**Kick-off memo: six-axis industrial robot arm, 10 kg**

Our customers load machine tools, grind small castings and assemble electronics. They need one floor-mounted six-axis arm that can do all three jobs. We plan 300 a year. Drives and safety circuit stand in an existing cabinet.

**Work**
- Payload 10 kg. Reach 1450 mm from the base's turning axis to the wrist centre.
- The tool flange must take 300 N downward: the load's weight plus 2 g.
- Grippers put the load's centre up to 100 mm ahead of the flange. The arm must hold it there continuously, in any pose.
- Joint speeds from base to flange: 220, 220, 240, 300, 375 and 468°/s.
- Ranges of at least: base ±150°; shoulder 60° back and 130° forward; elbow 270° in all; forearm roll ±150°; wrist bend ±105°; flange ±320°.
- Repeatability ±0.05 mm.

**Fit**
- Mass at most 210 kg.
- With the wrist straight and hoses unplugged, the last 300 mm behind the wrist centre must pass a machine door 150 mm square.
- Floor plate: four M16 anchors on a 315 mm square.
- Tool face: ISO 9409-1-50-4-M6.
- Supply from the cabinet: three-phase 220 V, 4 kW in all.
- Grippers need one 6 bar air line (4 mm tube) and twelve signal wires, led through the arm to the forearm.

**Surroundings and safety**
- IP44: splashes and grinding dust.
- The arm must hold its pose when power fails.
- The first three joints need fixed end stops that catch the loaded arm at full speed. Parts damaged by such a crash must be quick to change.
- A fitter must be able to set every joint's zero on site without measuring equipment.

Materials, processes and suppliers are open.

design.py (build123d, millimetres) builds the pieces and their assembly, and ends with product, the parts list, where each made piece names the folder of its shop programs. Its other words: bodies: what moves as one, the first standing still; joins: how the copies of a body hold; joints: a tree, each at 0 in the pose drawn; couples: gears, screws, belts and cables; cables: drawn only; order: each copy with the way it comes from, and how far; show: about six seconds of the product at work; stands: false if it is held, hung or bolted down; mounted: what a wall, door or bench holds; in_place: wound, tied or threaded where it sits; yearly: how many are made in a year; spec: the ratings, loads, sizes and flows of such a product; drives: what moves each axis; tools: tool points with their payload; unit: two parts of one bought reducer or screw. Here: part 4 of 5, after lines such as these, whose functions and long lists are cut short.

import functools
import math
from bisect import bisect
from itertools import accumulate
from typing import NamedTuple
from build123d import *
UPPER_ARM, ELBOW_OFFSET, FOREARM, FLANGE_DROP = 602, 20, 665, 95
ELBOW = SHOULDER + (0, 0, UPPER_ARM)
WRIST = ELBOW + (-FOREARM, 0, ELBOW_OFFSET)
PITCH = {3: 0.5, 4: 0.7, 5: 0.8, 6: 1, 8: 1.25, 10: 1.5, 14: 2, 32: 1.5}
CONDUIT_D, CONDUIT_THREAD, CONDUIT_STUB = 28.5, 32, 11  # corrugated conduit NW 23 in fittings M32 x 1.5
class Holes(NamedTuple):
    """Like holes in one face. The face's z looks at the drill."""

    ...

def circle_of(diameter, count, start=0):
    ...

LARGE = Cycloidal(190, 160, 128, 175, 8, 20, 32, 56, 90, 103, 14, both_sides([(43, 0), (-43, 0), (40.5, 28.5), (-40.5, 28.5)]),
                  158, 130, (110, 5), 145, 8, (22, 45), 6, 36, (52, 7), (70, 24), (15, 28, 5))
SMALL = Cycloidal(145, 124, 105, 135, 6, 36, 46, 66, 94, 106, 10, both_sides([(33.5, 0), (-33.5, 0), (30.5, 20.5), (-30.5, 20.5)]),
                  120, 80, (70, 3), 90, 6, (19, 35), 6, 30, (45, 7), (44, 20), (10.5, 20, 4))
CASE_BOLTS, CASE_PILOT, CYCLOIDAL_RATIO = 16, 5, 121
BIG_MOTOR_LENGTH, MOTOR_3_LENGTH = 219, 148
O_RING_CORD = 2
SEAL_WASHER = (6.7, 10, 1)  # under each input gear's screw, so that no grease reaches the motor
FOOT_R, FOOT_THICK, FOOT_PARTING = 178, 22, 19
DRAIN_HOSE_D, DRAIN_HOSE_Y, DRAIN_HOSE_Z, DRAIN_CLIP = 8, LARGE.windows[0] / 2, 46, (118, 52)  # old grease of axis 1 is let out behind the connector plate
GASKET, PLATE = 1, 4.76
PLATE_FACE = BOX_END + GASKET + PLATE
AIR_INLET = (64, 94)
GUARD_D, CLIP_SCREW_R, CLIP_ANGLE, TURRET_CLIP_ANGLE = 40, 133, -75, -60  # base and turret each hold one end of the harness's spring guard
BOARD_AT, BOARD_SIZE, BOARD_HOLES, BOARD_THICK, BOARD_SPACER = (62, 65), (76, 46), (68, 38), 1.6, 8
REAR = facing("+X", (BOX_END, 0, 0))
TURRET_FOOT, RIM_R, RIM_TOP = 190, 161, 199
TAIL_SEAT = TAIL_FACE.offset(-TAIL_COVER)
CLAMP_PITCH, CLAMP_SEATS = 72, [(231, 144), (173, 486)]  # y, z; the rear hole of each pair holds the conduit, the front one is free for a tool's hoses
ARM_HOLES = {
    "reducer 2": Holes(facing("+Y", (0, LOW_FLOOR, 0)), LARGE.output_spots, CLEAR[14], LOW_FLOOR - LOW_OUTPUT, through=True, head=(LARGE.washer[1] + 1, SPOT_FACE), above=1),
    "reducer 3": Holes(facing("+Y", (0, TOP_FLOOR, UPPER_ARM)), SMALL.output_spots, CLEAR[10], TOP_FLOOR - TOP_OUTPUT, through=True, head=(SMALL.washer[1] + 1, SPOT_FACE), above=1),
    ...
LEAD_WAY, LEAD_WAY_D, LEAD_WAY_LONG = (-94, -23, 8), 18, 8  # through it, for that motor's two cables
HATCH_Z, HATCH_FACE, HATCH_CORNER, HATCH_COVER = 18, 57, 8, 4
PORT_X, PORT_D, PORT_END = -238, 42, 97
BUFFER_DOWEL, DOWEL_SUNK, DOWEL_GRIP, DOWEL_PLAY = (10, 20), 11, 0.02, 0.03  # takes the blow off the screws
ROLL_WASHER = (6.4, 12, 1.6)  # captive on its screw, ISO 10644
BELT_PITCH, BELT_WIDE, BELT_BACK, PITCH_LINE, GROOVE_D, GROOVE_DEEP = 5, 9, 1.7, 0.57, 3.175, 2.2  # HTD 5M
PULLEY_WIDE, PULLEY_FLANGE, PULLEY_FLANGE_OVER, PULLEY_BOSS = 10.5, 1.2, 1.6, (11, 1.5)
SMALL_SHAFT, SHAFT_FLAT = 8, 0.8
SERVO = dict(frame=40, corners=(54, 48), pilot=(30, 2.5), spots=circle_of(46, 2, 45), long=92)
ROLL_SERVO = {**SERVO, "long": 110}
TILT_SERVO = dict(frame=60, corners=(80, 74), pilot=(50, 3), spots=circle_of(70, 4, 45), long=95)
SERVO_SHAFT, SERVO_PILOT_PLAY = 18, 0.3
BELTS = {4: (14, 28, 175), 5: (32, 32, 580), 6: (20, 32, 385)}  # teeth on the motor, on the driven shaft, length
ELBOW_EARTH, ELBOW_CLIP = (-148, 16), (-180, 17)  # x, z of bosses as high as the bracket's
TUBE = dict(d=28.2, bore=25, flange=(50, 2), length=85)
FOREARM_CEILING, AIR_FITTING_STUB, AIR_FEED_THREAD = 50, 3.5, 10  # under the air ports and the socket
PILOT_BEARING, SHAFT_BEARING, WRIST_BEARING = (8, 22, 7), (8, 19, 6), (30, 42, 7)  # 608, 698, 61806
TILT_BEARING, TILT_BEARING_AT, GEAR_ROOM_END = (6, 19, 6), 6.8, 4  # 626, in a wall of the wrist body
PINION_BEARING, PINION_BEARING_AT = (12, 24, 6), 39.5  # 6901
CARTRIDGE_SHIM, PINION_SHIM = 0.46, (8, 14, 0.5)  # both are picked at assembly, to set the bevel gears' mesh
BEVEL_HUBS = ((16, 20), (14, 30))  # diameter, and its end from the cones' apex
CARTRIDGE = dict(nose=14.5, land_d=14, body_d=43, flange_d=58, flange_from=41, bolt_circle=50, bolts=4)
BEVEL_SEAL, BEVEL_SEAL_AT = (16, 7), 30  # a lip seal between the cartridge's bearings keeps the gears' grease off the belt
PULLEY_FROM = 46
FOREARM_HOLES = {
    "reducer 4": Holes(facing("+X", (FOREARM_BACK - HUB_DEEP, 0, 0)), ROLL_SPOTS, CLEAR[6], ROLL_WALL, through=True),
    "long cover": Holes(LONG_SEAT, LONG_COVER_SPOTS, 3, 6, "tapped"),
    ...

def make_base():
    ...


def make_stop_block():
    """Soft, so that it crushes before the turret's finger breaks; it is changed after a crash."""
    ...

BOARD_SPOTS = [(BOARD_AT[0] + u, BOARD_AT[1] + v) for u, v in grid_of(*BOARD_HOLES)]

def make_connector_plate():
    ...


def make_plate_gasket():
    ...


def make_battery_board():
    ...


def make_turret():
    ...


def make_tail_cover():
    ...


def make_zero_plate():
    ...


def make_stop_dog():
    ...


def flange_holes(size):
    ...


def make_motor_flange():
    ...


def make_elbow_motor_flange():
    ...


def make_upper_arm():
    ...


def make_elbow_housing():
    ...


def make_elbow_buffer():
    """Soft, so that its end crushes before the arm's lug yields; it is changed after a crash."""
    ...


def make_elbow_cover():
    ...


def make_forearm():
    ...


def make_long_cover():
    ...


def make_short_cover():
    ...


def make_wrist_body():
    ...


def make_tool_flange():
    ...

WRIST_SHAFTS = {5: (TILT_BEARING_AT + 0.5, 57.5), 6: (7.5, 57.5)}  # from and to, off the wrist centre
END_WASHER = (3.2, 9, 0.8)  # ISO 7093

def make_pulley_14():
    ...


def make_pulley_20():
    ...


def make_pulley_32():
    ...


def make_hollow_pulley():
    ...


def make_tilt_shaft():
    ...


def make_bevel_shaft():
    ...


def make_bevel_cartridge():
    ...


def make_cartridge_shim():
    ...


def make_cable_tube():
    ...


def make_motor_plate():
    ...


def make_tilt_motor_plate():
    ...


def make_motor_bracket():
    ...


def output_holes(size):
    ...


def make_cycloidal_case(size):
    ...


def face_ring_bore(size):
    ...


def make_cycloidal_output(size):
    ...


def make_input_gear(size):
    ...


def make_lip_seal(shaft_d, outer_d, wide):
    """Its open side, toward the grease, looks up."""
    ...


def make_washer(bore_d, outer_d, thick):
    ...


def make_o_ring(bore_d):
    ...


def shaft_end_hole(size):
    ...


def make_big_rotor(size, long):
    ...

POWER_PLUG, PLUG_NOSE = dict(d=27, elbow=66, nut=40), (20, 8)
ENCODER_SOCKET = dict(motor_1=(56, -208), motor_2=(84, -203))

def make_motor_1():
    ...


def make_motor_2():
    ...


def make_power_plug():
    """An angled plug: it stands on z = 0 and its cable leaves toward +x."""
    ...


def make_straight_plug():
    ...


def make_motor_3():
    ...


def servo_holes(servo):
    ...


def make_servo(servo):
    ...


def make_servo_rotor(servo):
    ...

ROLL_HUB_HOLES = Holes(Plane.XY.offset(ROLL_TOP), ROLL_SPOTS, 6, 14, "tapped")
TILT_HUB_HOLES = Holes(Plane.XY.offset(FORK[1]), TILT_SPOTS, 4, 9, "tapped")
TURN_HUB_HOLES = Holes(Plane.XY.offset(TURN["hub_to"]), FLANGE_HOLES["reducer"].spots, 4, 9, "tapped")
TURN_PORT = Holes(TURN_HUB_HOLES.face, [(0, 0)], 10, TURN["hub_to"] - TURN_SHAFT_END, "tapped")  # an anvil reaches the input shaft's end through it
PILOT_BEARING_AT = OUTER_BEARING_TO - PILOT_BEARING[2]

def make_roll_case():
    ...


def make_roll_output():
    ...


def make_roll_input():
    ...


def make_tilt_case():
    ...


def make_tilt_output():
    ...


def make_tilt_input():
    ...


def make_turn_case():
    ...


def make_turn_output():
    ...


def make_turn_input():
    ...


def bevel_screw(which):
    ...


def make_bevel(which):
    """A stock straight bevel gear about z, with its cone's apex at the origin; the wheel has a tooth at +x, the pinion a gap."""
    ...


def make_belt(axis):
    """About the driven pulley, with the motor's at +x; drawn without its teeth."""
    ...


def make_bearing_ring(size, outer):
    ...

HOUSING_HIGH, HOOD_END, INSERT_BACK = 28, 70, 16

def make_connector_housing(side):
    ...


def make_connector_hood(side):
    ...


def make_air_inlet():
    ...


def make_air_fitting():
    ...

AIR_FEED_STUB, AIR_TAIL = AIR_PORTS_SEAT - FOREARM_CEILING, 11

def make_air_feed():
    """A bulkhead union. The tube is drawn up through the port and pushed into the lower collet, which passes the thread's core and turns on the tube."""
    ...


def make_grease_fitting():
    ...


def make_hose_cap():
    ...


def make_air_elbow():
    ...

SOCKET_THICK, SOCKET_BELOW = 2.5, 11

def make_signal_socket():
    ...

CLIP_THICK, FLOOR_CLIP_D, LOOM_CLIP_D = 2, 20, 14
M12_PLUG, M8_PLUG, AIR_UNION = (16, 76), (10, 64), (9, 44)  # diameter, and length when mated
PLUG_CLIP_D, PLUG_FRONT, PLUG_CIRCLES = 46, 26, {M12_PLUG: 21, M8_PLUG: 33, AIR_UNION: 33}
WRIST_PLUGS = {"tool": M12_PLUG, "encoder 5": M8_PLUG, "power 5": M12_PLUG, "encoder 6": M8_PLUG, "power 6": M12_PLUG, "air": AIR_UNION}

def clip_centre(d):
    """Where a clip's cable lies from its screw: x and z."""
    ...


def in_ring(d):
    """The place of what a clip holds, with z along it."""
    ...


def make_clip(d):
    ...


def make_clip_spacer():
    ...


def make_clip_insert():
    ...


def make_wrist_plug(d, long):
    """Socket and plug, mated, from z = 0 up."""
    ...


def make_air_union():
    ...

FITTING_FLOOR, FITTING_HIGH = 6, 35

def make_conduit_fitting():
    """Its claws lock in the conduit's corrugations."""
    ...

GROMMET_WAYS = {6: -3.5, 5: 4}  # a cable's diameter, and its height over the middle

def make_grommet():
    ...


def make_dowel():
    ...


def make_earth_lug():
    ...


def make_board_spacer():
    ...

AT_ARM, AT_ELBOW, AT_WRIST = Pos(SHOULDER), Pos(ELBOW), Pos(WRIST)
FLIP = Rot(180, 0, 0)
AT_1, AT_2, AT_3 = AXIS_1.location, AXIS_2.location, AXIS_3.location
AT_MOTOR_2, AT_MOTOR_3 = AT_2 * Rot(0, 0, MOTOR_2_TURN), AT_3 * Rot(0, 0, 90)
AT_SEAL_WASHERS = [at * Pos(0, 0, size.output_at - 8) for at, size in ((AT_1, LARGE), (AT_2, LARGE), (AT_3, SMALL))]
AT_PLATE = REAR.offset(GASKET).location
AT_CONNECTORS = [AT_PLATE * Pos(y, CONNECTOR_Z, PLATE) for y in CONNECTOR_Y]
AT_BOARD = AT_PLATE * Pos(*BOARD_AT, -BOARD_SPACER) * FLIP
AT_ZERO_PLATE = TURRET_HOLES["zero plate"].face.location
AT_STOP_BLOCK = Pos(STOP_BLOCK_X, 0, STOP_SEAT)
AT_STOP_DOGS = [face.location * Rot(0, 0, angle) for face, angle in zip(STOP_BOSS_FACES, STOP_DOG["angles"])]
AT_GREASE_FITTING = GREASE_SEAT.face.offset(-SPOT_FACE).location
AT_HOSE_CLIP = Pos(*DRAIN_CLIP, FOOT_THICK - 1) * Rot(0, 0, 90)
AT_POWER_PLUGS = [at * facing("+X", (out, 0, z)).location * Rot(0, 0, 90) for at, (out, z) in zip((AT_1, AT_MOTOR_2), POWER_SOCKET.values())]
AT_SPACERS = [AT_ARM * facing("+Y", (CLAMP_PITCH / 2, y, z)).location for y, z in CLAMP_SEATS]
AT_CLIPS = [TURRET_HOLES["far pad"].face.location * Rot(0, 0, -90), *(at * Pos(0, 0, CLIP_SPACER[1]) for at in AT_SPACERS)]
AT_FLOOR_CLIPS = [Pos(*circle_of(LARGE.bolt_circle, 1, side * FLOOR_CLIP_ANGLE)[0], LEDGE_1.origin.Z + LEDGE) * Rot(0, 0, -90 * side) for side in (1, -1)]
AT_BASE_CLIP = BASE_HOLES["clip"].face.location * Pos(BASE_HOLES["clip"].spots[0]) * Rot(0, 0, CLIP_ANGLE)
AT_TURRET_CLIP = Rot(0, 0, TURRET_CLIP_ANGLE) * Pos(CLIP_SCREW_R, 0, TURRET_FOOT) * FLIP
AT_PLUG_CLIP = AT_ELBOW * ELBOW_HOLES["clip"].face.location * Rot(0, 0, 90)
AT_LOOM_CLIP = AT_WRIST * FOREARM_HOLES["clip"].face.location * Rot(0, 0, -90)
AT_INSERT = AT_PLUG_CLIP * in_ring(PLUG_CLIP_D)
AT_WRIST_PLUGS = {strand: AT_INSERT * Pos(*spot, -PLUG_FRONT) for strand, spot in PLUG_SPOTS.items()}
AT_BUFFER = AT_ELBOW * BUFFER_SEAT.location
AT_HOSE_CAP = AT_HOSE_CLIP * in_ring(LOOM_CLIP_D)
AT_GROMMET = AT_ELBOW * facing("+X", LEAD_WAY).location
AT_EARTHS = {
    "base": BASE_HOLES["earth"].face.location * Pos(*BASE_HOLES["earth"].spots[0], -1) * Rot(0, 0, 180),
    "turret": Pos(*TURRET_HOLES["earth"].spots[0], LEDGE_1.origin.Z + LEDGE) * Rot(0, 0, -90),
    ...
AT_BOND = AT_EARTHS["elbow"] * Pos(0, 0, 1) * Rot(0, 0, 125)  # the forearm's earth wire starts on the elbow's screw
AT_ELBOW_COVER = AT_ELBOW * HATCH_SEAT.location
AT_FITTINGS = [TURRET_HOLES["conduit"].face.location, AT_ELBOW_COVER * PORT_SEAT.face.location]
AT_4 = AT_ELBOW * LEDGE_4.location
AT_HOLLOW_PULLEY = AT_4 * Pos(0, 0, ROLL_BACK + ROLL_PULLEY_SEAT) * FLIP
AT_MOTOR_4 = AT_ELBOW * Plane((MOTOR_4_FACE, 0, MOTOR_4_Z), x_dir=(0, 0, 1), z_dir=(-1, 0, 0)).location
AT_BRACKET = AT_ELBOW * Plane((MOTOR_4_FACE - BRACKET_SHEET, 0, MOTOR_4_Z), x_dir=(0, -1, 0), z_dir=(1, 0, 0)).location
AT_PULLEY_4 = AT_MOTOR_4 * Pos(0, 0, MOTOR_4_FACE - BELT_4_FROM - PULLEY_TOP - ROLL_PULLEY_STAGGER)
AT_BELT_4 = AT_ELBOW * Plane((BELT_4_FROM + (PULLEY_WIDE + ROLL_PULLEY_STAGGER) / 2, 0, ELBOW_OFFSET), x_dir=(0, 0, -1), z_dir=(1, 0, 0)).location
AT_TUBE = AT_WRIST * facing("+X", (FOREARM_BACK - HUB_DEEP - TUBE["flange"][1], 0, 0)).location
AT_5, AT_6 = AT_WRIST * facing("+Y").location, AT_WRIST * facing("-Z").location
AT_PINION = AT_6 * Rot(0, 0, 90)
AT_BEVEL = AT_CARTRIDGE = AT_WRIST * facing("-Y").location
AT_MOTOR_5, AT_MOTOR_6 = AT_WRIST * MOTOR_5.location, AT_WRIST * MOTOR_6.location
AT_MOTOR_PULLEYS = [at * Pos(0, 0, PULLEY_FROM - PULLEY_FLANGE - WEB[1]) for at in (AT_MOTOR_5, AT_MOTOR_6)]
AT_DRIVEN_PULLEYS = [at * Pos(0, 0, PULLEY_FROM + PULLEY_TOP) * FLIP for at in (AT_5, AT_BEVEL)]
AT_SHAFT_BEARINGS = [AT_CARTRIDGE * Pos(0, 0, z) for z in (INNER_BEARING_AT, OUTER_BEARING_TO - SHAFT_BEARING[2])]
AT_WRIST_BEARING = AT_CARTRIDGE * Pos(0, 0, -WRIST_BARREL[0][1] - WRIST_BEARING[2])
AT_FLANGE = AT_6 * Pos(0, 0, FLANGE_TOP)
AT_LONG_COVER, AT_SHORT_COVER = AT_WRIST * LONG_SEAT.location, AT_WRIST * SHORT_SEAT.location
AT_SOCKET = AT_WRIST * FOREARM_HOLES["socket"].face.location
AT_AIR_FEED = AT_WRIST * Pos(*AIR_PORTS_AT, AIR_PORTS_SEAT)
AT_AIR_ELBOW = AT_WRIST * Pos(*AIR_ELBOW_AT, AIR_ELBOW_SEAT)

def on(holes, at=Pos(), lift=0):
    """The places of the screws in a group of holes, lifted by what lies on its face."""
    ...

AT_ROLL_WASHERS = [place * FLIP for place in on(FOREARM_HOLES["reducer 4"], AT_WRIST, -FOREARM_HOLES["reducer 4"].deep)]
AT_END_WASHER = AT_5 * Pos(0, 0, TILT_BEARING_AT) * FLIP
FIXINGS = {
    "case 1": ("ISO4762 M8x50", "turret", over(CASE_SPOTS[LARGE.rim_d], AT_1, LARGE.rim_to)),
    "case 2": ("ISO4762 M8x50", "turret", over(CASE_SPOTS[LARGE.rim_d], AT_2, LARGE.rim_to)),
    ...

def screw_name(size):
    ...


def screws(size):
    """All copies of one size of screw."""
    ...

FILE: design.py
def fixing(label):
    """The names of the copies in one group of screws."""
    size, _, places = FIXINGS[label]
    earlier = list(FIXINGS.values())[:list(FIXINGS).index(label)]
    first = sum(len(others) for name, _, others in earlier if name == size)
    return [f"{screw_name(size)}-{first + k + 1}" for k in range(len(places))]


def copies(shape, places):
    return [place * shape for place in places]


if __name__ == "__main__":
    seal_at = lambda at, size: at * Pos(0, 0, size.rim_from - CASE_PILOT - size.seal[1])
    pilot_ring_at = lambda at, size: at * Pos(0, 0, size.rim_from - CASE_PILOT + 2.3)
    face_ring_at = lambda at, size: at * Pos(0, 0, size.output_at - 0.75)
    assembly = Compound(children=[
        make_base(),  # Base-1
        REAR.location * make_plate_gasket(),  # Plate gasket-1
        AT_PLATE * make_connector_plate(),  # Connector plate-1
        AT_CONNECTORS[0] * make_connector_housing(-1),  # Connector housing-1
        AT_CONNECTORS[0] * make_connector_hood(-1),  # Connector hood-1
        AT_CONNECTORS[1] * make_connector_housing(1),  # Signal housing-1
        AT_CONNECTORS[1] * make_connector_hood(1),  # Signal hood-1
        AT_PLATE * Pos(*AIR_INLET, PLATE) * make_air_inlet(),  # Air inlet-1
        *copies(make_board_spacer(), [AT_PLATE * Pos(spot) * FLIP for spot in BOARD_SPOTS]),  # Board spacer
        AT_BOARD * make_battery_board(),  # Battery board-1
        *copies(make_clip(GUARD_D), [AT_BASE_CLIP, AT_TURRET_CLIP]),  # Harness clip
        *copies(make_clip(LOOM_CLIP_D), [AT_HOSE_CLIP, AT_LOOM_CLIP]),  # Small clip
        AT_GREASE_FITTING * make_grease_fitting(),  # Grease fitting-1
        AT_HOSE_CAP * make_hose_cap(),  # Hose cap-1
        AT_STOP_BLOCK * make_stop_block(),  # Stop block-1
        *copies(make_earth_lug(), [*AT_EARTHS.values(), AT_BOND]),  # Earth lug
        make_turret(),  # Turret-1
        TAIL_SEAT.location * make_tail_cover(),  # Tail cover-1
        AT_ZERO_PLATE * make_zero_plate(),  # Zero plate-1
        *copies(make_stop_dog(), AT_STOP_DOGS),  # Stop dog
        *copies(make_motor_flange(), [AT_1, AT_MOTOR_2]),  # Motor flange
        *copies(make_cycloidal_case(LARGE), [AT_1, AT_2]),  # Large reducer case
        *copies(make_cycloidal_output(LARGE), [AT_1, AT_2]),  # Large reducer output
        *copies(make_input_gear(LARGE), [AT_1, AT_MOTOR_2]),  # Large input gear
        *copies(make_lip_seal(LARGE.sleeve_d, *LARGE.seal), [seal_at(at, LARGE) for at in (AT_1, AT_2)]),  # Large lip seal
        *copies(make_o_ring(LARGE.pilot_d - 3), [pilot_ring_at(at, LARGE) for at in (AT_1, AT_2)]),  # Large case O-ring
        *copies(make_o_ring(face_ring_bore(LARGE)), [face_ring_at(at, LARGE) for at in (AT_1, AT_2)]),  # Large output O-ring
        *copies(make_washer(*SEAL_WASHER), AT_SEAL_WASHERS),  # Seal washer
        AT_1 * make_motor_1(),  # Motor 1-1
        AT_1 * make_big_rotor(LARGE, BIG_MOTOR_LENGTH),  # Motor 1 rotor-1
        AT_MOTOR_2 * make_motor_2(),  # Motor 2-1
        AT_MOTOR_2 * make_big_rotor(LARGE, BIG_MOTOR_LENGTH),  # Motor 2 rotor-1
        AT_POWER_PLUGS[0] * make_straight_plug(),  # Straight plug-1
        AT_POWER_PLUGS[1] * make_power_plug(),  # Angled plug-1
        AT_ARM * make_upper_arm(),  # Upper arm-1
        *copies(make_washer(*LARGE.washer), on(ARM_HOLES["reducer 2"], AT_ARM)),  # Washer M14
        *copies(make_washer(*SMALL.washer), on(ARM_HOLES["reducer 3"], AT_ARM)),  # Washer M10
        *copies(make_clip_spacer(), AT_SPACERS),  # Clip spacer
        *copies(make_clip(CONDUIT_D), AT_CLIPS),  # Conduit clip
        *copies(make_clip(FLOOR_CLIP_D), AT_FLOOR_CLIPS),  # Cable clip
        *copies(make_conduit_fitting(), AT_FITTINGS),  # Conduit gland
        AT_PLUG_CLIP * make_clip(PLUG_CLIP_D),  # Plug clip-1
        AT_INSERT * make_clip_insert(),  # Clip insert-1
        *copies(make_wrist_plug(*M12_PLUG), [AT_WRIST_PLUGS[f"power {axis}"] for axis in (5, 6)]),  # Wrist power plug
        *copies(make_wrist_plug(*M8_PLUG), [AT_WRIST_PLUGS[f"encoder {axis}"] for axis in (5, 6)]),  # Wrist encoder plug
        AT_WRIST_PLUGS["tool"] * make_wrist_plug(*M12_PLUG),  # Tool plug-1
        AT_WRIST_PLUGS["air"] * make_air_union(),  # Air union-1
        AT_GROMMET * make_grommet(),  # Grommet-1
        AT_ELBOW * make_elbow_housing(),  # Elbow housing-1
        AT_ELBOW_COVER * make_elbow_cover(),  # Elbow cover-1
        AT_BUFFER * make_elbow_buffer(),  # Elbow buffer-1
        AT_BUFFER * Pos(0, 0, -DOWEL_SUNK) * make_dowel(),  # Buffer dowel-1
        AT_3 * make_elbow_motor_flange(),  # Elbow motor flange-1
        AT_3 * make_cycloidal_case(SMALL),  # Small reducer case-1
        AT_3 * make_cycloidal_output(SMALL),  # Small reducer output-1
        AT_MOTOR_3 * make_input_gear(SMALL),  # Small input gear-1
        seal_at(AT_3, SMALL) * make_lip_seal(SMALL.sleeve_d, *SMALL.seal),  # Small lip seal-1
        pilot_ring_at(AT_3, SMALL) * make_o_ring(SMALL.pilot_d - 3),  # Small case O-ring-1
        face_ring_at(AT_3, SMALL) * make_o_ring(face_ring_bore(SMALL)),  # Small output O-ring-1
        AT_MOTOR_3 * make_motor_3(),  # Motor 3-1
        AT_MOTOR_3 * make_big_rotor(SMALL, MOTOR_3_LENGTH),  # Motor 3 rotor-1
        AT_4 * make_roll_case(),  # Roll reducer case-1
        AT_4 * make_roll_output(),  # Roll reducer output-1
        AT_4 * make_roll_input(),  # Roll wave generator-1
        AT_HOLLOW_PULLEY * make_hollow_pulley(),  # Hollow pulley-1
        AT_BRACKET * make_motor_bracket(),  # Motor bracket-1
        AT_MOTOR_4 * make_servo(ROLL_SERVO),  # Motor 4-1
        AT_MOTOR_4 * make_servo_rotor(ROLL_SERVO),  # Motor 4 rotor-1
        AT_PULLEY_4 * make_pulley_14(),  # Pulley 14-1
        AT_BELT_4 * make_belt(4),  # Roll belt-1
        AT_TUBE * make_cable_tube(),  # Cable tube-1
        AT_WRIST * make_forearm(),  # Forearm-1
        *copies(make_washer(*ROLL_WASHER), AT_ROLL_WASHERS),  # Washer M6
        AT_LONG_COVER * make_long_cover(),  # Long cover-1
        AT_SHORT_COVER * make_short_cover(),  # Short cover-1
        AT_SOCKET * make_signal_socket(),  # Signal socket-1

        AT_AIR_FEED * make_air_feed(),  # Air feed-1
        *copies(make_air_fitting(), on(FOREARM_HOLES["air ports"], AT_WRIST)),  # Air fitting
        AT_AIR_ELBOW * make_air_elbow(),  # Air elbow-1
        AT_MOTOR_5 * make_tilt_motor_plate(),  # Tilt motor plate-1
        AT_MOTOR_5 * make_servo(TILT_SERVO),  # Motor 5-1
        AT_MOTOR_5 * make_servo_rotor(TILT_SERVO),  # Motor 5 rotor-1
        AT_MOTOR_6 * make_motor_plate(),  # Motor plate-1
        AT_MOTOR_6 * make_servo(SERVO),  # Wrist motor-1
        AT_MOTOR_6 * make_servo_rotor(SERVO),  # Wrist motor rotor-1
        *copies(make_pulley_32(), [AT_MOTOR_PULLEYS[0], *AT_DRIVEN_PULLEYS]),  # Pulley 32
        AT_MOTOR_PULLEYS[1] * make_pulley_20(),  # Pulley 20-1
        AT_5 * Pos(0, 0, PULLEY_FROM + PULLEY_WIDE / 2) * make_belt(5),  # Tilt belt-1
        AT_CARTRIDGE * Pos(0, 0, PULLEY_FROM + PULLEY_WIDE / 2) * make_belt(6),  # Turn belt-1
        AT_5 * Pos(0, 0, WRIST_SHAFTS[5][0]) * make_tilt_shaft(),  # Tilt shaft-1
        AT_5 * Pos(0, 0, PILOT_BEARING_AT) * make_bearing_ring(PILOT_BEARING, False),  # Pilot bearing inner-1
        AT_5 * Pos(0, 0, PILOT_BEARING_AT) * make_bearing_ring(PILOT_BEARING, True),  # Pilot bearing outer-1
        AT_5 * Pos(0, 0, TILT_BEARING_AT) * make_bearing_ring(TILT_BEARING, False),  # Tilt bearing inner-1
        AT_5 * Pos(0, 0, TILT_BEARING_AT) * make_bearing_ring(TILT_BEARING, True),  # Tilt bearing outer-1
        AT_END_WASHER * make_washer(*END_WASHER),  # Washer M3-1
        AT_CARTRIDGE * Pos(0, 0, CARTRIDGE["flange_from"] - CARTRIDGE_SHIM) * make_cartridge_shim(),  # Cartridge shim-1
        AT_CARTRIDGE * make_bevel_cartridge(),  # Bevel cartridge-1
        AT_CARTRIDGE * Pos(0, 0, BEVEL_SEAL_AT + BEVEL_SEAL[1]) * FLIP * make_lip_seal(SMALL_SHAFT, *BEVEL_SEAL),  # Bevel lip seal-1
        AT_BEVEL * Pos(0, 0, WRIST_SHAFTS[6][0]) * make_bevel_shaft(),  # Bevel shaft-1
        AT_BEVEL * make_bevel(0),  # Bevel wheel-1
        AT_PINION * make_bevel(1),  # Bevel pinion-1
        AT_PINION * Pos(0, 0, BEVEL_HUBS[1][1]) * make_washer(*PINION_SHIM),  # Pinion shim-1
        AT_PINION * Pos(0, 0, PINION_BEARING_AT) * make_bearing_ring(PINION_BEARING, False),  # Pinion bearing inner-1
        AT_PINION * Pos(0, 0, PINION_BEARING_AT) * make_bearing_ring(PINION_BEARING, True),  # Pinion bearing outer-1
        *copies(make_bearing_ring(SHAFT_BEARING, False), AT_SHAFT_BEARINGS),  # Shaft bearing inner
        *copies(make_bearing_ring(SHAFT_BEARING, True), AT_SHAFT_BEARINGS),  # Shaft bearing outer
        AT_WRIST_BEARING * make_bearing_ring(WRIST_BEARING, False),  # Wrist bearing inner-1
        AT_WRIST_BEARING * make_bearing_ring(WRIST_BEARING, True),  # Wrist bearing outer-1
        AT_WRIST * make_wrist_body(),  # Wrist body-1
        AT_5 * make_tilt_case(),  # Tilt reducer case-1
        AT_5 * make_tilt_output(),  # Tilt reducer output-1
        AT_5 * make_tilt_input(),  # Tilt wave generator-1
        AT_6 * make_turn_case(),  # Turn reducer case-1
        AT_6 * make_turn_output(),  # Turn reducer output-1
        AT_PINION * make_turn_input(),  # Turn wave generator-1
        AT_FLANGE * make_tool_flange(),  # Tool flange-1
        *screws("ISO4762 M3x8"),  # Cap screw M3x8
        *screws("ISO4762 M3x16"),  # Cap screw M3x16
        *screws("ISO4762 M3x20"),  # Cap screw M3x20
        *screws("ISO4762 M4x8"),  # Cap screw M4x8
        *screws("ISO4762 M4x12"),  # Cap screw M4x12
        *screws("ISO4762 M4x16"),  # Cap screw M4x16
        *screws("ISO4762 M4x20"),  # Cap screw M4x20
        *screws("ISO4762 M5x12"),  # Cap screw M5x12
        *screws("ISO4762 M5x16"),  # Cap screw M5x16
        *screws("ISO4762 M6x10"),  # Cap screw M6x10
        *screws("ISO4762 M6x12"),  # Cap screw M6x12
        *screws("ISO4762 M6x20"),  # Cap screw M6x20
        *screws("ISO4762 M6x30"),  # Cap screw M6x30
        *screws("ISO4762 M6x40"),  # Cap screw M6x40
        *screws("ISO4762 M6x60"),  # Cap screw M6x60
        *screws("ISO4762 M6x75"),  # Cap screw M6x75
        *screws("ISO4762 M8x25"),  # Cap screw M8x25
        *screws("ISO4762 M8x50"),  # Cap screw M8x50
        *screws("ISO4762 M10x25"),  # Cap screw M10x25
        *screws("ISO4762 M10x35"),  # Cap screw M10x35
        *screws("ISO4762 M14x40"),  # Cap screw M14x40
        *screws("ISO4762 M14x45"),  # Cap screw M14x45
        *screws("ISO4017 M6x25"),  # Hexagon screw M6x25
        *screws("ISO7380 M3x6"),  # Button screw M3x6
        *screws("ISO7380 M3x8"),  # Button screw M3x8
        *screws("ISO7380 M4x8"),  # Button screw M4x8
        *screws("ISO7380 M4x10"),  # Button screw M4x10
        *screws("ISO10642 M3x10"),  # Sunk screw M3x10
        *screws("ISO10642 M4x10"),  # Sunk screw M4x10
        *screws("ISO10642 M4x12"),  # Sunk screw M4x12
        *screws("ISO10642 M5x16"),  # Sunk screw M5x16
        *screws("ISO4026 M3x4"),  # Set screw M3x4
        *screws("ISO4026 M4x5"),  # Set screw M4x5
        *screws("ISO4026 M6x6"),  # Set screw M6x6
        *screws("ISO4026 M10x8"),  # Set screw M10x8
    ])


# ================================================================ The product
def made(folder, material, finish):
    return {"folder": folder, "material": material, "finish": finish}


def bought(name, finish, material, grams, *holes, **more):
    threads = [{"male": False, "d": h.d, "pitch": PITCH[h.d], "from": list(h.face.from_local_coords((*spot, 0))), "to": list(h.face.from_local_coords((*spot, -h.deep)))}
               for h in holes for spot in h.spots] + more.pop("stubs", [])
    return {"bought": name, "finish": finish, "material": material, "grams": grams, **({"threads": threads} if threads else {}), **more}


def stub(d, long):
    return [{"male": True, "d": d, "pitch": PITCH[d], "from": [0, 0, 0], "to": [0, 0, -long]}]


def names(piece, count):
    return [f"{piece}-{k + 1}" for k in range(count)]


def spot(at, *point):
    return [round(v, 2) for v in (at * Pos(*point or (0, 0, 0))).position]


def way(at, *direction):
    return [round(v, 4) for v in (at * Pos(*direction or (0, 0, 1))).position - at.position]


def put(names, direction=None, travel=30):
    names = [names] if isinstance(names, str) else names
    return {"put": names, **({"from": list(direction), "travel": travel} if direction else {})}


def drive_in(label, travel=None):
    """The step that drives one group of screws along their axis."""
    size, _, places = FIXINGS[label]
    return put(fixing(label), way(places[0]), travel or int(size.split("x")[1]) + 6)


def group(name, *steps):
    return {"group": name, "steps": list(steps)}


def reducer_module(size, k, flange, at, *plugs):
    """A cycloidal reducer with its O-rings, and the motor flange with its lip seal and grease plugs, built on the bench."""
    back = way(at, 0, 0, -1)
    return [group(f"{flange} with seal", put(flange), put(f"{size} lip seal-{k}", way(at), 15), *map(drive_in, plugs)),
            group(f"{size} reducer {k}", put([f"{size} reducer case-{k}", f"{size} reducer output-{k}", f"{size} input gear-{k}"]),
                  {"put": [f"{size} case O-ring-{k}"], "in_place": "opened"}, put(f"{size} output O-ring-{k}", way(at), 10), put(f"@{flange} with seal", back, 45))]


def big_motor(k, at):
    """Its screws are laid into its corner grooves on the bench, and go into the turret with it; the driver reaches them through its end plate."""
    return group(f"motor {k}", put([f"Motor {k}-1", f"Motor {k} rotor-1"]),
                 *({"put": [name], "path": [way(at, 0, 0, -26), way(at, u / 2, -v / 2, 0)]} for name, (u, v) in zip(fixing(f"motor {k}"), flange_holes(LARGE)["motor"].spots)))


def bearing(name, k=1):
    return [f"{name} bearing {side}-{k}" for side in ("inner", "outer")]


def servo_module(name, motor, rotor, carrier, pulley, screws, set_screw, at):
    return group(name, put([motor, rotor]), put(carrier, way(at), 25), drive_in(screws), put(pulley, way(at), 20), drive_in(set_screw, 30))


def hinge(name, on_body, moves, at, axis, span=None):
    return {"name": name, "type": "hinge", "on": on_body, "moves": moves, "at": list(at), "axis": list(axis), **({"range": span} if span else {})}


X, Y, Z, NX, NY, NZ = (1, 0, 0), (0, 1, 0), (0, 0, 1), (-1, 0, 0), (0, -1, 0), (0, 0, -1)
WHITE, BLACK = "#f1f1f4 paint", "#1c1c1e paint"
IRON, CAST_ALLOY, BAR_ALLOY, SOFT_ALLOY, STEEL = "ductile iron", "aluminium A356", "aluminium 6061-T6", "aluminium 1050-H14", "steel"
LARGE_REDUCER = "cycloidal reducer 190 x 76, ratio 121, 412 N m rated, 1029 N m to start and stop, with its main bearings, output seal and input gear"
SMALL_REDUCER = "cycloidal reducer 145 x 65, ratio 121, 167 N m rated, 412 N m to start and stop, with its main bearings, output seal and input gear"
ROLL_REDUCER = "hollow strain wave reducer size 25, ratio 50, 51 N m, sealed, with crossed roller bearing for 258 N m of tilt"
TILT_REDUCER = "strain wave reducer size 17, ratio 80, 29 N m, sealed, with crossed roller bearing"
TURN_REDUCER = "strain wave reducer size 14, ratio 80, 10 N m, sealed, with crossed roller bearing and an input shaft borne in its output, which has a central M10 port"
SHORT_SHAFT = f"6000 rpm at most, tapped flange, shaft {SMALL_SHAFT} x {SERVO_SHAFT} with a flat"
MOTOR_NAMES = [f"AC servo motor {size}, 220 V, IP65, with 24 V brake, absolute encoder and thermal protector" for size in (
    "130 mm 1.5 kW 6 N m, 4500 rpm at most", "130 mm 1.8 kW 7.2 N m, 4500 rpm at most", "80 mm 750 W 2.4 N m, 5000 rpm at most",
    f"40 mm 150 W 0.48 N m, {SHORT_SHAFT}", f"60 mm 200 W 0.64 N m, {SHORT_SHAFT}", f"40 mm 100 W 0.32 N m, {SHORT_SHAFT}")]
POWER_CONNECTOR, SIGNAL_CONNECTOR = (f"heavy-duty connector size 10B, 42 poles and earth, 10 A, {coding}: bulkhead housing with gasket and two latches, inserts, and hood with gland"
                                     for coding in ("male insert in the housing, code pins left", "female insert in the housing, code pins right"))

PLUG_COPIES = ["Wrist power plug-2", "Wrist encoder plug-2", "Air union-1", "Wrist power plug-1", "Tool plug-1", "Wrist encoder plug-1"]  # the farthest from the hatch first

bodies = {
    "base": ["Base-1", "Large reducer output-1", "Large output O-ring-1"],
    "turret": ["Turret-1", "Tail cover-1", "Zero plate-1", *names("Motor flange", 2), *names("Large reducer case", 2), *names("Large lip seal", 2), *names("Large case O-ring", 2),
               "Motor 1-1", "Motor 2-1", "Straight plug-1", "Angled plug-1", "Conduit clip-1", *names("Cable clip", 2), "Harness clip-2", "Conduit gland-1", *names("Stop dog", 2)],
    "upper arm": ["Upper arm-1", "Large reducer output-2", "Large output O-ring-2", "Small reducer output-1", "Small output O-ring-1", *names("Clip spacer", 2),
                  "Conduit clip-2", "Conduit clip-3", *names("Washer M14", 6), *names("Washer M10", 6)],
    "elbow": ["Elbow housing-1", "Elbow cover-1", "Conduit gland-2", "Elbow motor flange-1", "Small reducer case-1", "Small lip seal-1", "Small case O-ring-1", "Motor 3-1",
              "Roll reducer case-1", "Motor bracket-1", "Motor 4-1", "Roll belt-1", "Grommet-1", "Plug clip-1", "Clip insert-1", *PLUG_COPIES, "Earth lug-6",
              "Elbow buffer-1", "Buffer dowel-1"],
    "forearm": ["Forearm-1", "Roll reducer output-1", "Cable tube-1", *names("Washer M6", 6), "Small clip-2", "Long cover-1", "Short cover-1", "Signal socket-1",
                "Air feed-1", *names("Air fitting", 6), "Air elbow-1", "Tilt motor plate-1", "Motor 5-1", "Motor plate-1", "Wrist motor-1", "Tilt belt-1", "Turn belt-1",
                "Pilot bearing outer-1", "Cartridge shim-1", "Bevel cartridge-1", "Bevel lip seal-1", *names("Shaft bearing outer", 2), "Wrist bearing inner-1", "Tilt reducer output-1"],
    "wrist": ["Wrist body-1", "Wrist bearing outer-1", "Tilt bearing outer-1", "Pinion bearing outer-1", "Tilt reducer case-1", "Turn reducer case-1"],
    "flange": ["Tool flange-1", "Turn reducer output-1"],
    "rotor 1": ["Motor 1 rotor-1", "Large input gear-1", "Seal washer-1"],
    "rotor 2": ["Motor 2 rotor-1", "Large input gear-2", "Seal washer-2"],
    "rotor 3": ["Motor 3 rotor-1", "Small input gear-1", "Seal washer-3"],
    "rotor 4": ["Motor 4 rotor-1", "Pulley 14-1"],
    "rotor 5": ["Motor 5 rotor-1", "Pulley 32-1"],
    "rotor 6": ["Wrist motor rotor-1", "Pulley 20-1"],
    "wave 4": ["Roll wave generator-1", "Hollow pulley-1"],
    "wave 5": ["Tilt wave generator-1", "Tilt shaft-1", "Pilot bearing inner-1", "Tilt bearing inner-1", "Washer M3-1", "Pulley 32-2"],
    "bevel": ["Bevel shaft-1", "Bevel wheel-1", *names("Shaft bearing inner", 2), "Pulley 32-3"],
    "wave 6": ["Turn wave generator-1", "Pinion bearing inner-1", "Pinion shim-1", "Bevel pinion-1"],
}
for link, lug in zip(AT_EARTHS, names("Earth lug", len(AT_EARTHS))):
    bodies[link].append(lug)
for label, (_, body, _) in FIXINGS.items():
    bodies[body] += fixing(label)

def cable(d, finish, *legs):
    """A cable led round corner points, body by body; it runs along the straights between them and rounds each corner."""
    corners = [(body, Vector(p)) for body, *points in legs for p in points]
    ways = [(b - a).normalized() for (_, a), (_, b) in zip(corners, corners[1:])]
    turns = [0, *(round(math.tan(math.radians(a.get_angle(b)) / 2), 3) for a, b in zip(ways, ways[1:])), 0]
    through = []
    for (first, a), (second, b), heading, before, after in zip(corners, corners[1:], ways, turns, turns[1:]):
        for part in [before / (before + after)] if before + after else [0, 1]:
            point = [first if part < 0.5 else second, [round(v, 2) for v in a + (b - a) * part], [round(v, 3) for v in heading]]
            through += [point] * (not through or through[-1][1] != point[1])
    return {"d": d, "finish": finish, "through": through}


def polar(r, angle, z):
    return *circle_of(2 * r, 1, angle)[0], z


def in_clip(at, d, before, after, aside=0):
    x, z = clip_centre(d)
    return [spot(at, x + aside, y, z) for y in (before, 8, 0, -8, -after)]


def along(at, *heights, aside=(0, 0)):
    return [spot(at, *aside, z) for z in heights]


def onto_lug(link, lead):
    return [spot({**AT_EARTHS, "bond": AT_BOND}[link], 0, 18 + out, 4.5) for out in (lead, 0)]


LOOP_R, LOOP_LOW, LOOP_HIGH = CLIP_SCREW_R + clip_centre(GUARD_D)[0], FOOT_THICK + clip_centre(GUARD_D)[1], TURRET_FOOT - clip_centre(GUARD_D)[1]
LOOP_TURN, GUARD_END = -180, 12  # where the U starts; how far the guard runs on from the middle of its clips
GUARD_SPOTS = {  # outward, and away from each clip's foot
    "arm power": (7.5, -6), "arm signals": (7.5, 6), "air": (15.5, 1), "power 1": (-7.5, -6.5), "power 2": (-7.5, 6.5), "encoder 1": (0, -14), "encoder 2": (0, 14), "earth": (-15, 0)}
GLAND_SPOTS = {"arm power": (0, -5.2), "arm signals": (0, 6.2), "air": (8.5, 1)}


def round_pedestal(out=0, up=0, before=0, after=0):
    """The guard's way from the base's clip round the pedestal, up through the U that rolls with axis 1, and back to the turret's clip."""
    wide, low, high = (LOOP_R + out) / math.cos(math.radians(15)), LOOP_LOW + up, LOOP_HIGH - up
    middle, half = (high + low) / 2, (high - low) / 2
    first, last = (at * in_ring(GUARD_D) * Pos(out, up) for at in (AT_BASE_CLIP, AT_TURRET_CLIP))
    u_turn = [polar(wide, LOOP_TURN - math.degrees(half / LOOP_R) * f, middle + half * g) for f, g in ((0.41, -1), (1, -0.41), (1, 0.41), (0.41, 1))]
    return (("base", *along(first, -GUARD_END - before, -8, 8, 0.3 * wide), *(polar(wide, a, low) for a in (-125, -160)), *u_turn[:2]),
            ("turret", *u_turn[2:], *(polar(wide, a, high) for a in (-160, -132, -105)), *along(last, -0.3 * wide, -8, 8, GUARD_END + after)))


def through_guard(strand, before, after):
    """A strand keeps its place in the guard, and runs straight for so far before and after it."""
    return round_pedestal(*GUARD_SPOTS[strand], before, after)


def into_conduit(strand):
    return along(AT_FITTINGS[0], -34, -12, FITTING_FLOOR, aside=GLAND_SPOTS[strand])


PORT_SPOTS = circle_of(16, 9, 10) + circle_of(5.4, 3, 30)  # twelve places for the eleven strands in the conduit's end


def from_port(k, lead):
    """The k-th strand leaves the conduit, and runs straight on through the elbow's port and that far past the cover."""
    return along(AT_FITTINGS[1], FITTING_FLOOR, -5, HATCH_FACE - PORT_END, HATCH_FACE - PORT_END - lead, aside=PORT_SPOTS[k])


def onto_plug(strand, lead):
    return along(AT_WRIST_PLUGS[strand], -lead, 0)


def off_plug(strand, lead):
    long = WRIST_PLUGS[strand][1]
    return along(AT_WRIST_PLUGS[strand], long, long + lead)


# The middle line of the wrist's seven strands: a slack U in the elbow, the tube of axis 4, under motor 5 to their clip, and round motor 6.
# They lie loose and greased for 500 mm or more between their plugs and that clip, so 170 degrees twist them by 340 degrees a metre; they are rated for 360.
LOOM_FROM, LOOM_APEX = 79, 98  # behind the plugs' clip
LOOM_IN_ELBOW = [*along(AT_INSERT, LOOM_FROM, LOOM_APEX), *(ELBOW + p for p in ((ELBOW_CLIP[0] + LOOM_APEX, 30, 33), (ELBOW_CLIP[0] + LOOM_FROM, 30, 33), (-205, 30, 33), (-243, 0, ELBOW_OFFSET))),
                 *along(AT_TUBE, TUBE["length"] + 3, TUBE["length"])]
LOOM_IN_FOREARM = [*along(AT_TUBE, 0, -4, -22), WRIST + (258, -20, -41), WRIST + (200, -20, -41), *along(AT_LOOM_CLIP * in_ring(LOOM_CLIP_D), -13, -8, 8, 48, 69), WRIST + (97, -4, 33), WRIST + (124, -4, 33)]
STRAND_SPOTS = {**dict(zip(WRIST_PLUGS, circle_of(9.4, len(WRIST_PLUGS)))), "earth": (0, 0)}


def wrist_strand(strand, before, beyond):
    """A strand keeps its place beside the middle line through every bend."""
    line = [Vector(p) for p in (*LOOM_IN_ELBOW, *LOOM_IN_FOREARM)]
    ways = [(b - a).normalized() for a, b in zip(line, line[1:])]
    points = [Vector(spot(AT_INSERT, *STRAND_SPOTS[strand], LOOM_FROM))]
    for corner, into, out in zip(line[1:], ways, [*ways[1:], ways[-1]]):
        points.append(points[-1] + into * ((corner - points[-1]).dot(into + out) / into.dot(into + out)))
    return ("elbow", *before, *points[:len(LOOM_IN_ELBOW)]), ("forearm", *points[len(LOOM_IN_ELBOW):], *beyond)


INSERT_X = PLATE_FACE - INSERT_BACK
JACKET, GREY_JACKET, GREEN = "black rubber", "#5a5c60 plastic", "green plastic"

# The harness. Drives, 24 V and 5 V supplies, their breakers and the safety relay stand in the cabinet, behind the base's two connectors.
# Rails:
#   3 x 220 V from one drive a motor, 4 kW at once    power connector    motors 1 and 2: 7 and 8.5 A, 23 A peak, 2.5 mm2, two poles a phase;
#                                                                        motor 3: 4.4 A, 13 A peak, 1 mm2; motors 4 to 6: 1.4 A at most, 4.2 A peak, 0.3 mm2
#   24 V, 3 A, from the cabinet's six brake outputs   power connector    one pair in each motor's power cable: 0.8 A (1, 2), 0.45 A (3), 0.25 A (4 to 6)
#   5 V, 0.9 A, from the drives' encoder inputs       signal connector   supply and data pairs in each encoder cable, 0.15 A each
#   3.6 V, 0.2 mA, from the battery board             signal connector   bridged there to a third pair in each encoder cable; keeps the turn counts
#   24 V, 1 A, from the cabinet's tool outputs        signal connector   twelve cores to the forearm's socket, for the tool's sensors and valves
#   Earth                                             power connector    4 mm2 to the base's earth screw, 1.5 mm2 to those of turret, upper arm, elbow and forearm, and a core to each motor
# The stop buttons of cabinet and pendant, and the door of the fence that the arm needs, open two channels that cut the drives and the brakes' 24 V: every brake falls.
# Air, 6 bar, goes from the inlet to the middle fitting on the forearm, which is shut until a hose is pushed in. The six round it are spares; the elbow fitting lets the forearm breathe.
cables = [
    # The greased steel spring guard, bore 36, half full: it carries the loop of axis 1, and keeps the cables' bends over 40 mm.
    cable(GUARD_D, STEEL, *round_pedestal()),
    # The conduit, bore 23, 44 % full, locked in a gland at each end; it crosses axes 2 and 3 near their centres.
    cable(CONDUIT_D, "#c8cacd plastic", ("turret", *along(AT_FITTINGS[0], FITTING_FLOOR, 20, FITTING_HIGH), *in_clip(AT_CLIPS[0], CONDUIT_D, 131, 60), (-171, 255, 260)),
          ("upper arm", *in_clip(AT_CLIPS[1], CONDUIT_D, CLAMP_SEATS[0][1], 70), (-171, 236, 845), *in_clip(AT_CLIPS[2], CONDUIT_D, 30, 110)),
          ("elbow", (-290, 280, 1150), *along(AT_FITTINGS[1], 170, FITTING_HIGH, 20, FITTING_FLOOR))),
    # What runs on into the conduit: power cables, encoder and tool cables, and the air tube
    cable(12, JACKET, ("base", (INSERT_X, -86, 60), (217, -86, 60)), *through_guard("arm power", 70, 25),
          ("turret", (101, -53, 192), (127, -6, 228), *into_conduit("arm power"))),
    cable(10, GREY_JACKET, ("base", (INSERT_X, -10, 78), (185, -10, 78), (201, -119, 66)), *through_guard("arm signals", 40, 25),
          ("turret", (113, -21, 182), (117, -7, 193), (117, 9, 220), *into_conduit("arm signals"))),
    cable(4, "blue plastic", ("base", (INSERT_X, *AIR_INLET), (185, *AIR_INLET), (123, -44, 74), (69, -103, 58)), *through_guard("air", 20, 25),
          ("turret", (109, -49, 188), (132, -12, 225), *into_conduit("air"))),
    cable(4, GREEN, ("base", (INSERT_X, -77, 74), (215, -77, 74), (165, -38, 43), *onto_lug("base", 20))),  # earth
    cable(3, "red plastic", ("base", (222.4, 32, 65), (202, 32, 65), (202, -2, 60), (INSERT_X, -2, 60))),  # battery
    cable(DRAIN_HOSE_D, "white plastic", ("base", *along(AT_GREASE_FITTING, 4, 20), *((x, DRAIN_HOSE_Y, DRAIN_HOSE_Z) for x in (0, 45, 72, 83)), *along(AT_HOSE_CAP, -19, 6))),  # grease drain
    # Power with brake, then encoder, of motors 1 and 2, and the turret's earth
    cable(13, JACKET, ("base", (INSERT_X, -78, 88), (190, -78, 88), (130, -62, 42)), *through_guard("power 1", 30, 15),
          ("turret", (97, -22, 165), (113, 22, 184), (108, 53, 212), *in_clip(AT_FLOOR_CLIPS[0], FLOOR_CLIP_D, 36, 33, 3), (-44, 79, 288), (-107, 61, 312), (-153, 46, 328),
           *along(AT_POWER_PLUGS[0], 75, 32))),
    cable(6, JACKET, ("base", (INSERT_X, -16, 62), (215, -16, 62), (101, -73, 30)), *through_guard("encoder 1", 30, 12),
          ("turret", (90, -45, 180), (108, -12, 181), (112, 4, 193), (98, 79, 248), *in_clip(AT_FLOOR_CLIPS[0], FLOOR_CLIP_D, 45, 32, -6.5), (-3, 107, 285), (-39, 58, 457), (-48, 38, 468), (-48, 13, 468))),
    cable(13, JACKET, ("base", (INSERT_X, -92, 100), (187, -92, 100)), *through_guard("power 2", 50, 15),
          ("turret", (100, -55, 143), (137, -36, 175), (114, -35, 257), *in_clip(AT_FLOOR_CLIPS[1], FLOOR_CLIP_D, 33, 50, 3)[::-1], (-63, -58, 286), (-73, -33, 309),
           *(spot(AT_POWER_PLUGS[1], POWER_PLUG["nut"] + out, 0, POWER_PLUG["elbow"]) for out in (40, 0)))),
    cable(6, JACKET, ("base", (INSERT_X, -14, 100), (216, -14, 100), (117, -62, 84)), *through_guard("encoder 2", 25, 15),
          ("turret", (95, -81, 158), (96, -83, 174), (80, -94, 256), *in_clip(AT_FLOOR_CLIPS[1], FLOOR_CLIP_D, 30, 39, -6.5)[::-1], (-24, -121, 307), (-45, -138, 335),
           (-79, -176, 370), (-95, -194, 386), *(spot(AT_MOTOR_2, ENCODER_SOCKET["motor_2"][0] + out, 0, ENCODER_SOCKET["motor_2"][1]) for out in (22, 0)))),
    cable(3, GREEN, ("base", (INSERT_X, -73, 66), (195, -73, 66), (124, -45, 50)), *through_guard("earth", 25, 15),
          ("turret", (74, -43, 171), (115, -13, 196), (113, -8, 205), *onto_lug("turret", 16))),
    # The upper arm's earth leaves the conduit by a sealed branch at the low clip.
    cable(3, GREEN, ("upper arm", *along(AT_CLIPS[1] * in_ring(CONDUIT_D), -10, -50, aside=(0, -CONDUIT_D / 2)), (-183, 200, 495), *onto_lug("upper arm", 16))),
    # Motors 3 and 4, and the elbow's earth; the keyed plugs of motors 3 to 6 are one piece with their sockets
    cable(6, JACKET, ("elbow", *from_port(2, 22), (-387, 29, 1091), (-333, -3, 1098), *along(AT_GROMMET, -24, -2, LEAD_WAY_LONG, 27, aside=(0, GROMMET_WAYS[6])), (-231, -83, 1052), (-210, -124, 1031), (-198, -124, 1031))),
    cable(5, JACKET, ("elbow", *from_port(1, 19), (-372, 35, 1087), (-335, 11, 1094), *along(AT_GROMMET, -22, -2, LEAD_WAY_LONG, 30, aside=(0, GROMMET_WAYS[5])), (-230, -110, 1053), (-209, -166, 1031), (-198, -166, 1031))),
    cable(4.5, JACKET, ("elbow", *from_port(9, 7), (-403, 33, 1104), (-376, 18, 1089), (-376, 7, 1089))),
    cable(4, JACKET, ("elbow", *from_port(0, 4), (-350, 11, 1089), (-350, 7, 1089))),
    cable(3, GREEN, ("elbow", *from_port(3, 9), (-407, 28, 1096), (-375, 0, 1098), *onto_lug("elbow", 5))),
    # Motors 5 and 6, the tool's twelve cores and its air: up to the plugs, where the forearm and the belt of axis 4 come off, and on from them.
    # The two power plugs, and the two encoder plugs, are fitted opposite ways round, so that none can be swapped.
    cable(4.5, GREY_JACKET, ("elbow", *from_port(10, 11), (-416, 33, 1109), *onto_plug("tool", 12))),
    cable(4, JACKET, ("elbow", *from_port(8, 5), (-406, 30, 1111), *onto_plug("encoder 5", 13))),
    cable(4.5, JACKET, ("elbow", *from_port(7, 5), (-404, 18, 1124), *onto_plug("power 5", 13))),
    cable(4, JACKET, ("elbow", *from_port(6, 5), (-410, 23, 1123), *onto_plug("encoder 6", 12))),
    cable(4.5, JACKET, ("elbow", *from_port(5, 7), (-404, -1, 1126), *onto_plug("power 6", 12))),
    cable(4, "blue plastic", ("elbow", *from_port(4, 5), (-413, 14, 1111), *onto_plug("air", 9))),
    cable(4.5, GREY_JACKET, *wrist_strand("tool", off_plug("tool", 5), [(-688, -3, 1130), *along(AT_SOCKET, -SOCKET_BELOW - 20, -SOCKET_BELOW)])),
    cable(4, JACKET, *wrist_strand("encoder 5", off_plug("encoder 5", 5), [(-706, -9, 1131), (-642, -28, 1133), (-615, -35, 1130), (-602, -39, 1120), (-602, -39, 1104)])),
    cable(4.5, JACKET, *wrist_strand("power 5", off_plug("power 5", 5), [(-675, -11, 1128), (-646, -11, 1136), (-613, -12, 1131), (-603, -13, 1117), (-603, -13, 1104)])),
    cable(4, JACKET, *wrist_strand("encoder 6", off_plug("encoder 6", 5), [(-713, 3, 1123), (-697, 36, 1119), (-697, 36, 1104)])),
    cable(4.5, JACKET, *wrist_strand("power 6", off_plug("power 6", 5), [(-712, 3, 1133), (-697, 10, 1122), (-697, 10, 1104)])),
    cable(4, "blue plastic", *wrist_strand("air", off_plug("air", 16), [(-670, 7, 1141), (-665, -19, 1141), *along(AT_AIR_FEED, -AIR_TAIL - 27, -AIR_TAIL, 0)])),
    # The forearm's earth has no plug: it is screwed down at both ends.
    cable(3, GREEN, *wrist_strand("earth", [*onto_lug("bond", 5)[::-1], (-303, -8, 1120)], [(-700, 3, 1124), (-724, 19, 1126), (-737, 27, 1119), (-746, 43, 1108), *onto_lug("forearm", 11)])),
]

product = {
    "name": "Six-axis industrial robot arm, 10 kg, 1450 mm",
    "yearly": 300,
    "pieces": {
        "Base": made("base", IRON, BLACK),
        "Connector plate": made("connector_plate", "mild steel S235", BLACK),
        "Plate gasket": made("plate_gasket", "rubber NBR", "black rubber"),
        "Battery board": made("battery_board", "FR4", "green plastic"),
        "Stop block": made("stop_block", SOFT_ALLOY, "aluminium"),
        "Turret": made("turret", IRON, WHITE),
        "Stop dog": made("stop_dog", SOFT_ALLOY, "aluminium"),
        "Tail cover": made("tail_cover", CAST_ALLOY, WHITE),
        "Zero plate": made("zero_plate", "mild steel S235", "blackened steel"),
        "Motor flange": made("motor_flange", "steel C45", "blackened steel"),
        "Upper arm": made("upper_arm", CAST_ALLOY, WHITE),
        "Elbow housing": made("elbow_housing", CAST_ALLOY, WHITE),
        "Elbow cover": made("elbow_cover", CAST_ALLOY, WHITE),
        "Elbow motor flange": made("elbow_motor_flange", BAR_ALLOY, "aluminium"),
        "Motor bracket": made("motor_bracket", "mild steel S235", "zinc steel"),
        "Hollow pulley": made("hollow_pulley", BAR_ALLOY, "aluminium"),
        **{f"Pulley {teeth}": made(f"pulley_{teeth}", BAR_ALLOY, "aluminium") for teeth in (14, 20, 32)},
        "Cable tube": made("cable_tube", "acetal (POM)", "white plastic"),
        "Forearm": made("forearm", CAST_ALLOY, WHITE),
        "Long cover": made("long_cover", CAST_ALLOY, WHITE),
        "Short cover": made("short_cover", CAST_ALLOY, WHITE),
        "Motor plate": made("motor_plate", "mild steel S235", "zinc steel"),
        "Tilt motor plate": made("tilt_motor_plate", "mild steel S235", "zinc steel"),
        "Cartridge shim": made("cartridge_shim", "stainless steel 304", "stainless steel"),
        "Tilt shaft": made("tilt_shaft", "alloy steel 42CrMo4", "steel"),
        "Bevel shaft": made("bevel_shaft", "alloy steel 42CrMo4", "steel"),
        "Bevel cartridge": made("bevel_cartridge", "alloy steel 42CrMo4", "blackened steel"),
        "Wrist body": made("wrist_body", CAST_ALLOY, WHITE),
        "Tool flange": made("tool_flange", "steel C45", "chrome"),
        "Elbow buffer": made("elbow_buffer", SOFT_ALLOY, WHITE),
        "Large reducer case": bought(LARGE_REDUCER, STEEL, STEEL, 3900),
        "Large reducer output": bought(LARGE_REDUCER, STEEL, STEEL, 5400, output_holes(LARGE)),
        "Large input gear": bought(LARGE_REDUCER, STEEL, STEEL, 330),
        "Small reducer case": bought(SMALL_REDUCER, STEEL, STEEL, 1700),
        "Small reducer output": bought(SMALL_REDUCER, STEEL, STEEL, 3000, output_holes(SMALL)),
        "Small input gear": bought(SMALL_REDUCER, STEEL, STEEL, 220),
        "Roll reducer case": bought(ROLL_REDUCER, STEEL, STEEL, 750),
        "Roll reducer output": bought(ROLL_REDUCER, STEEL, STEEL, 1100, ROLL_HUB_HOLES),
        "Roll wave generator": bought(ROLL_REDUCER, STEEL, STEEL, 250),
        "Tilt reducer case": bought(TILT_REDUCER, STEEL, STEEL, 350),
        "Tilt reducer output": bought(TILT_REDUCER, STEEL, STEEL, 280, TILT_HUB_HOLES),
        "Tilt wave generator": bought(TILT_REDUCER, STEEL, STEEL, 50),
        "Turn reducer case": bought(TURN_REDUCER, "blackened steel", STEEL, 300),
        "Turn reducer output": bought(TURN_REDUCER, STEEL, STEEL, 190, TURN_HUB_HOLES, TURN_PORT),
        "Turn wave generator": bought(TURN_REDUCER, STEEL, STEEL, 40),
        "Motor 1": bought(MOTOR_NAMES[0], BLACK, "aluminium", 7200),

        "Motor 1 rotor": bought(MOTOR_NAMES[0], STEEL, STEEL, 2600, shaft_end_hole(LARGE)),
        "Motor 2": bought(MOTOR_NAMES[1], BLACK, "aluminium", 8000),
        "Motor 2 rotor": bought(MOTOR_NAMES[1], STEEL, STEEL, 2800, shaft_end_hole(LARGE)),
        "Motor 3": bought(MOTOR_NAMES[2], BLACK, "aluminium", 2400),
        "Motor 3 rotor": bought(MOTOR_NAMES[2], STEEL, STEEL, 800, shaft_end_hole(SMALL)),
        "Motor 4": bought(MOTOR_NAMES[3], BLACK, "aluminium", 650, servo_holes(ROLL_SERVO)),
        "Motor 4 rotor": bought(MOTOR_NAMES[3], STEEL, STEEL, 150),
        "Motor 5": bought(MOTOR_NAMES[4], BLACK, "aluminium", 950, servo_holes(TILT_SERVO)),
        "Motor 5 rotor": bought(MOTOR_NAMES[4], STEEL, STEEL, 250),
        "Wrist motor": bought(MOTOR_NAMES[5], BLACK, "aluminium", 520, servo_holes(SERVO)),
        "Wrist motor rotor": bought(MOTOR_NAMES[5], STEEL, STEEL, 120),
        "Straight plug": bought("keyed motor plug size 20, 6 poles, 23 A, straight", "black plastic", "PA6", 60),
        "Angled plug": bought("keyed motor plug size 20, 6 poles, 23 A, angled", "black plastic", "PA6", 90),
        **{f"{name} belt": bought(f"toothed belt HTD 5M-{BELTS[axis][2]}-{BELT_WIDE}", "black rubber", "rubber CR", BELTS[axis][2] // 28) for axis, name in ((4, "Roll"), (5, "Tilt"), (6, "Turn"))},
        "Bevel wheel": bought("bevel gear module 1, 36 teeth, hardened, bore 8", STEEL, STEEL, 45, bevel_screw(0)),
        "Bevel pinion": bought("bevel gear module 1, 18 teeth, hardened, bore 8", STEEL, STEEL, 17, bevel_screw(1)),
        **{f"{name} bearing {side}": {"bought": f"BEARING {number}"} for name, number in (("Pilot", 608), ("Tilt", 626), ("Shaft", 698), ("Pinion", 6901)) for side in ("inner", "outer")},
        **{f"Wrist bearing {side}": bought("sealed ball bearing 61806, 30 x 42 x 7", STEEL, STEEL, 13) for side in ("inner", "outer")},
        **{f"{name} lip seal": bought(f"radial shaft seal {size.sleeve_d} x {size.seal[0]} x {size.seal[1]}", "brown rubber", "rubber FKM", 12) for name, size in (("Large", LARGE), ("Small", SMALL))},
        "Bevel lip seal": bought("radial shaft seal {} x {} x {}".format(SMALL_SHAFT, *BEVEL_SEAL), "brown rubber", "rubber FKM", 2),
        "Buffer dowel": {"bought": "ISO2338 {}x{}".format(*BUFFER_DOWEL)},
        **{f"{name} case O-ring": {"bought": f"ORING {size.pilot_d - 3}x{O_RING_CORD}", "material": "rubber NBR"} for name, size in (("Large", LARGE), ("Small", SMALL))},
        **{f"{name} output O-ring": {"bought": f"ORING {face_ring_bore(size)}x{O_RING_CORD}", "material": "rubber NBR"} for name, size in (("Large", LARGE), ("Small", SMALL))},
        "Seal washer": bought("bonded seal washer M6, {} x {} x {}".format(*SEAL_WASHER), "zinc steel", STEEL, 0.3),
        **{f"Washer M{m}": bought("hardened washer {} x {} x {}".format(*size), "zinc steel", STEEL, grams)
           for m, size, grams in ((14, LARGE.washer, 17), (10, SMALL.washer, 7), (6, ROLL_WASHER, 1), (3, END_WASHER, 0.35))},
        "Pinion shim": bought("shim washer DIN 988, {} x {} x {}".format(*PINION_SHIM), STEEL, STEEL, 0.4),
        **{f"{name} {part}": bought(unit, "#b4b6ba paint", "aluminium", grams)
           for name, unit in (("Connector", POWER_CONNECTOR), ("Signal", SIGNAL_CONNECTOR)) for part, grams in (("housing", 230), ("hood", 260))},
        "Air inlet": bought("bulkhead air coupling M10, for 4 mm tube", "#9a9ca0 paint", "brass", 35, stubs=stub(10, 8)),
        "Air fitting": bought("self-sealing push-in air fitting M5, for 4 mm tube, inside hexagon", "brass", "brass", 3, stubs=stub(5, AIR_FITTING_STUB)),
        "Air feed": bought("self-sealing bulkhead union M10, push-in at both ends, for 4 mm tube, 10 bar", "brass", "brass", 7, stubs=stub(AIR_FEED_THREAD, AIR_FEED_STUB)),
        "Air union": bought("straight push-in union for 4 mm tube", "black plastic", "PA6", 3),
        "Grease fitting": bought("push-in fitting M10, for 8 mm tube, inside hexagon", "brass", "brass", 18, stubs=stub(10, 8)),
        "Hose cap": bought("push-in end cap for 8 mm tube", "black plastic", "PA6", 4),
        "Air elbow": bought("swivelling push-in air elbow M5, for 4 mm tube", "#a8aab0 plastic", "PA6", 4, stubs=stub(5, 4)),
        "Signal socket": bought("round flange socket size 20, 12 poles, 5 A", "black plastic", "PA6", 14),
        "Board spacer": bought("hexagon spacer M3 x 8, male and female", "blackened steel", STEEL, 2, Holes(Plane.XY.offset(BOARD_SPACER), [(0, 0)], 3, 6), stubs=stub(3, 4)),
        "Wrist power plug": bought("moulded in-line power plug and socket M12, M-coded (IEC 61076-2-111), 5 poles and leading earth, 630 V 8 A, screened", "black plastic", "PA6", 35),
        "Wrist encoder plug": bought("moulded in-line plug and socket M8, A-coded (IEC 61076-2-104), 6 poles, 30 V 1.5 A, screened", "black plastic", "PA6", 12),
        "Tool plug": bought("moulded in-line plug and socket M12, A-coded (IEC 61076-2-101), 12 poles, 30 V 1.5 A", "black plastic", "PA6", 28),
        "Harness clip": bought(f"cable clip {GUARD_D}, for M6", "zinc steel", STEEL, 32),
        "Conduit clip": bought("conduit clip NW 23 with a rib that locks in the corrugations, for M6", "#c8cacd plastic", "PA6", 6),
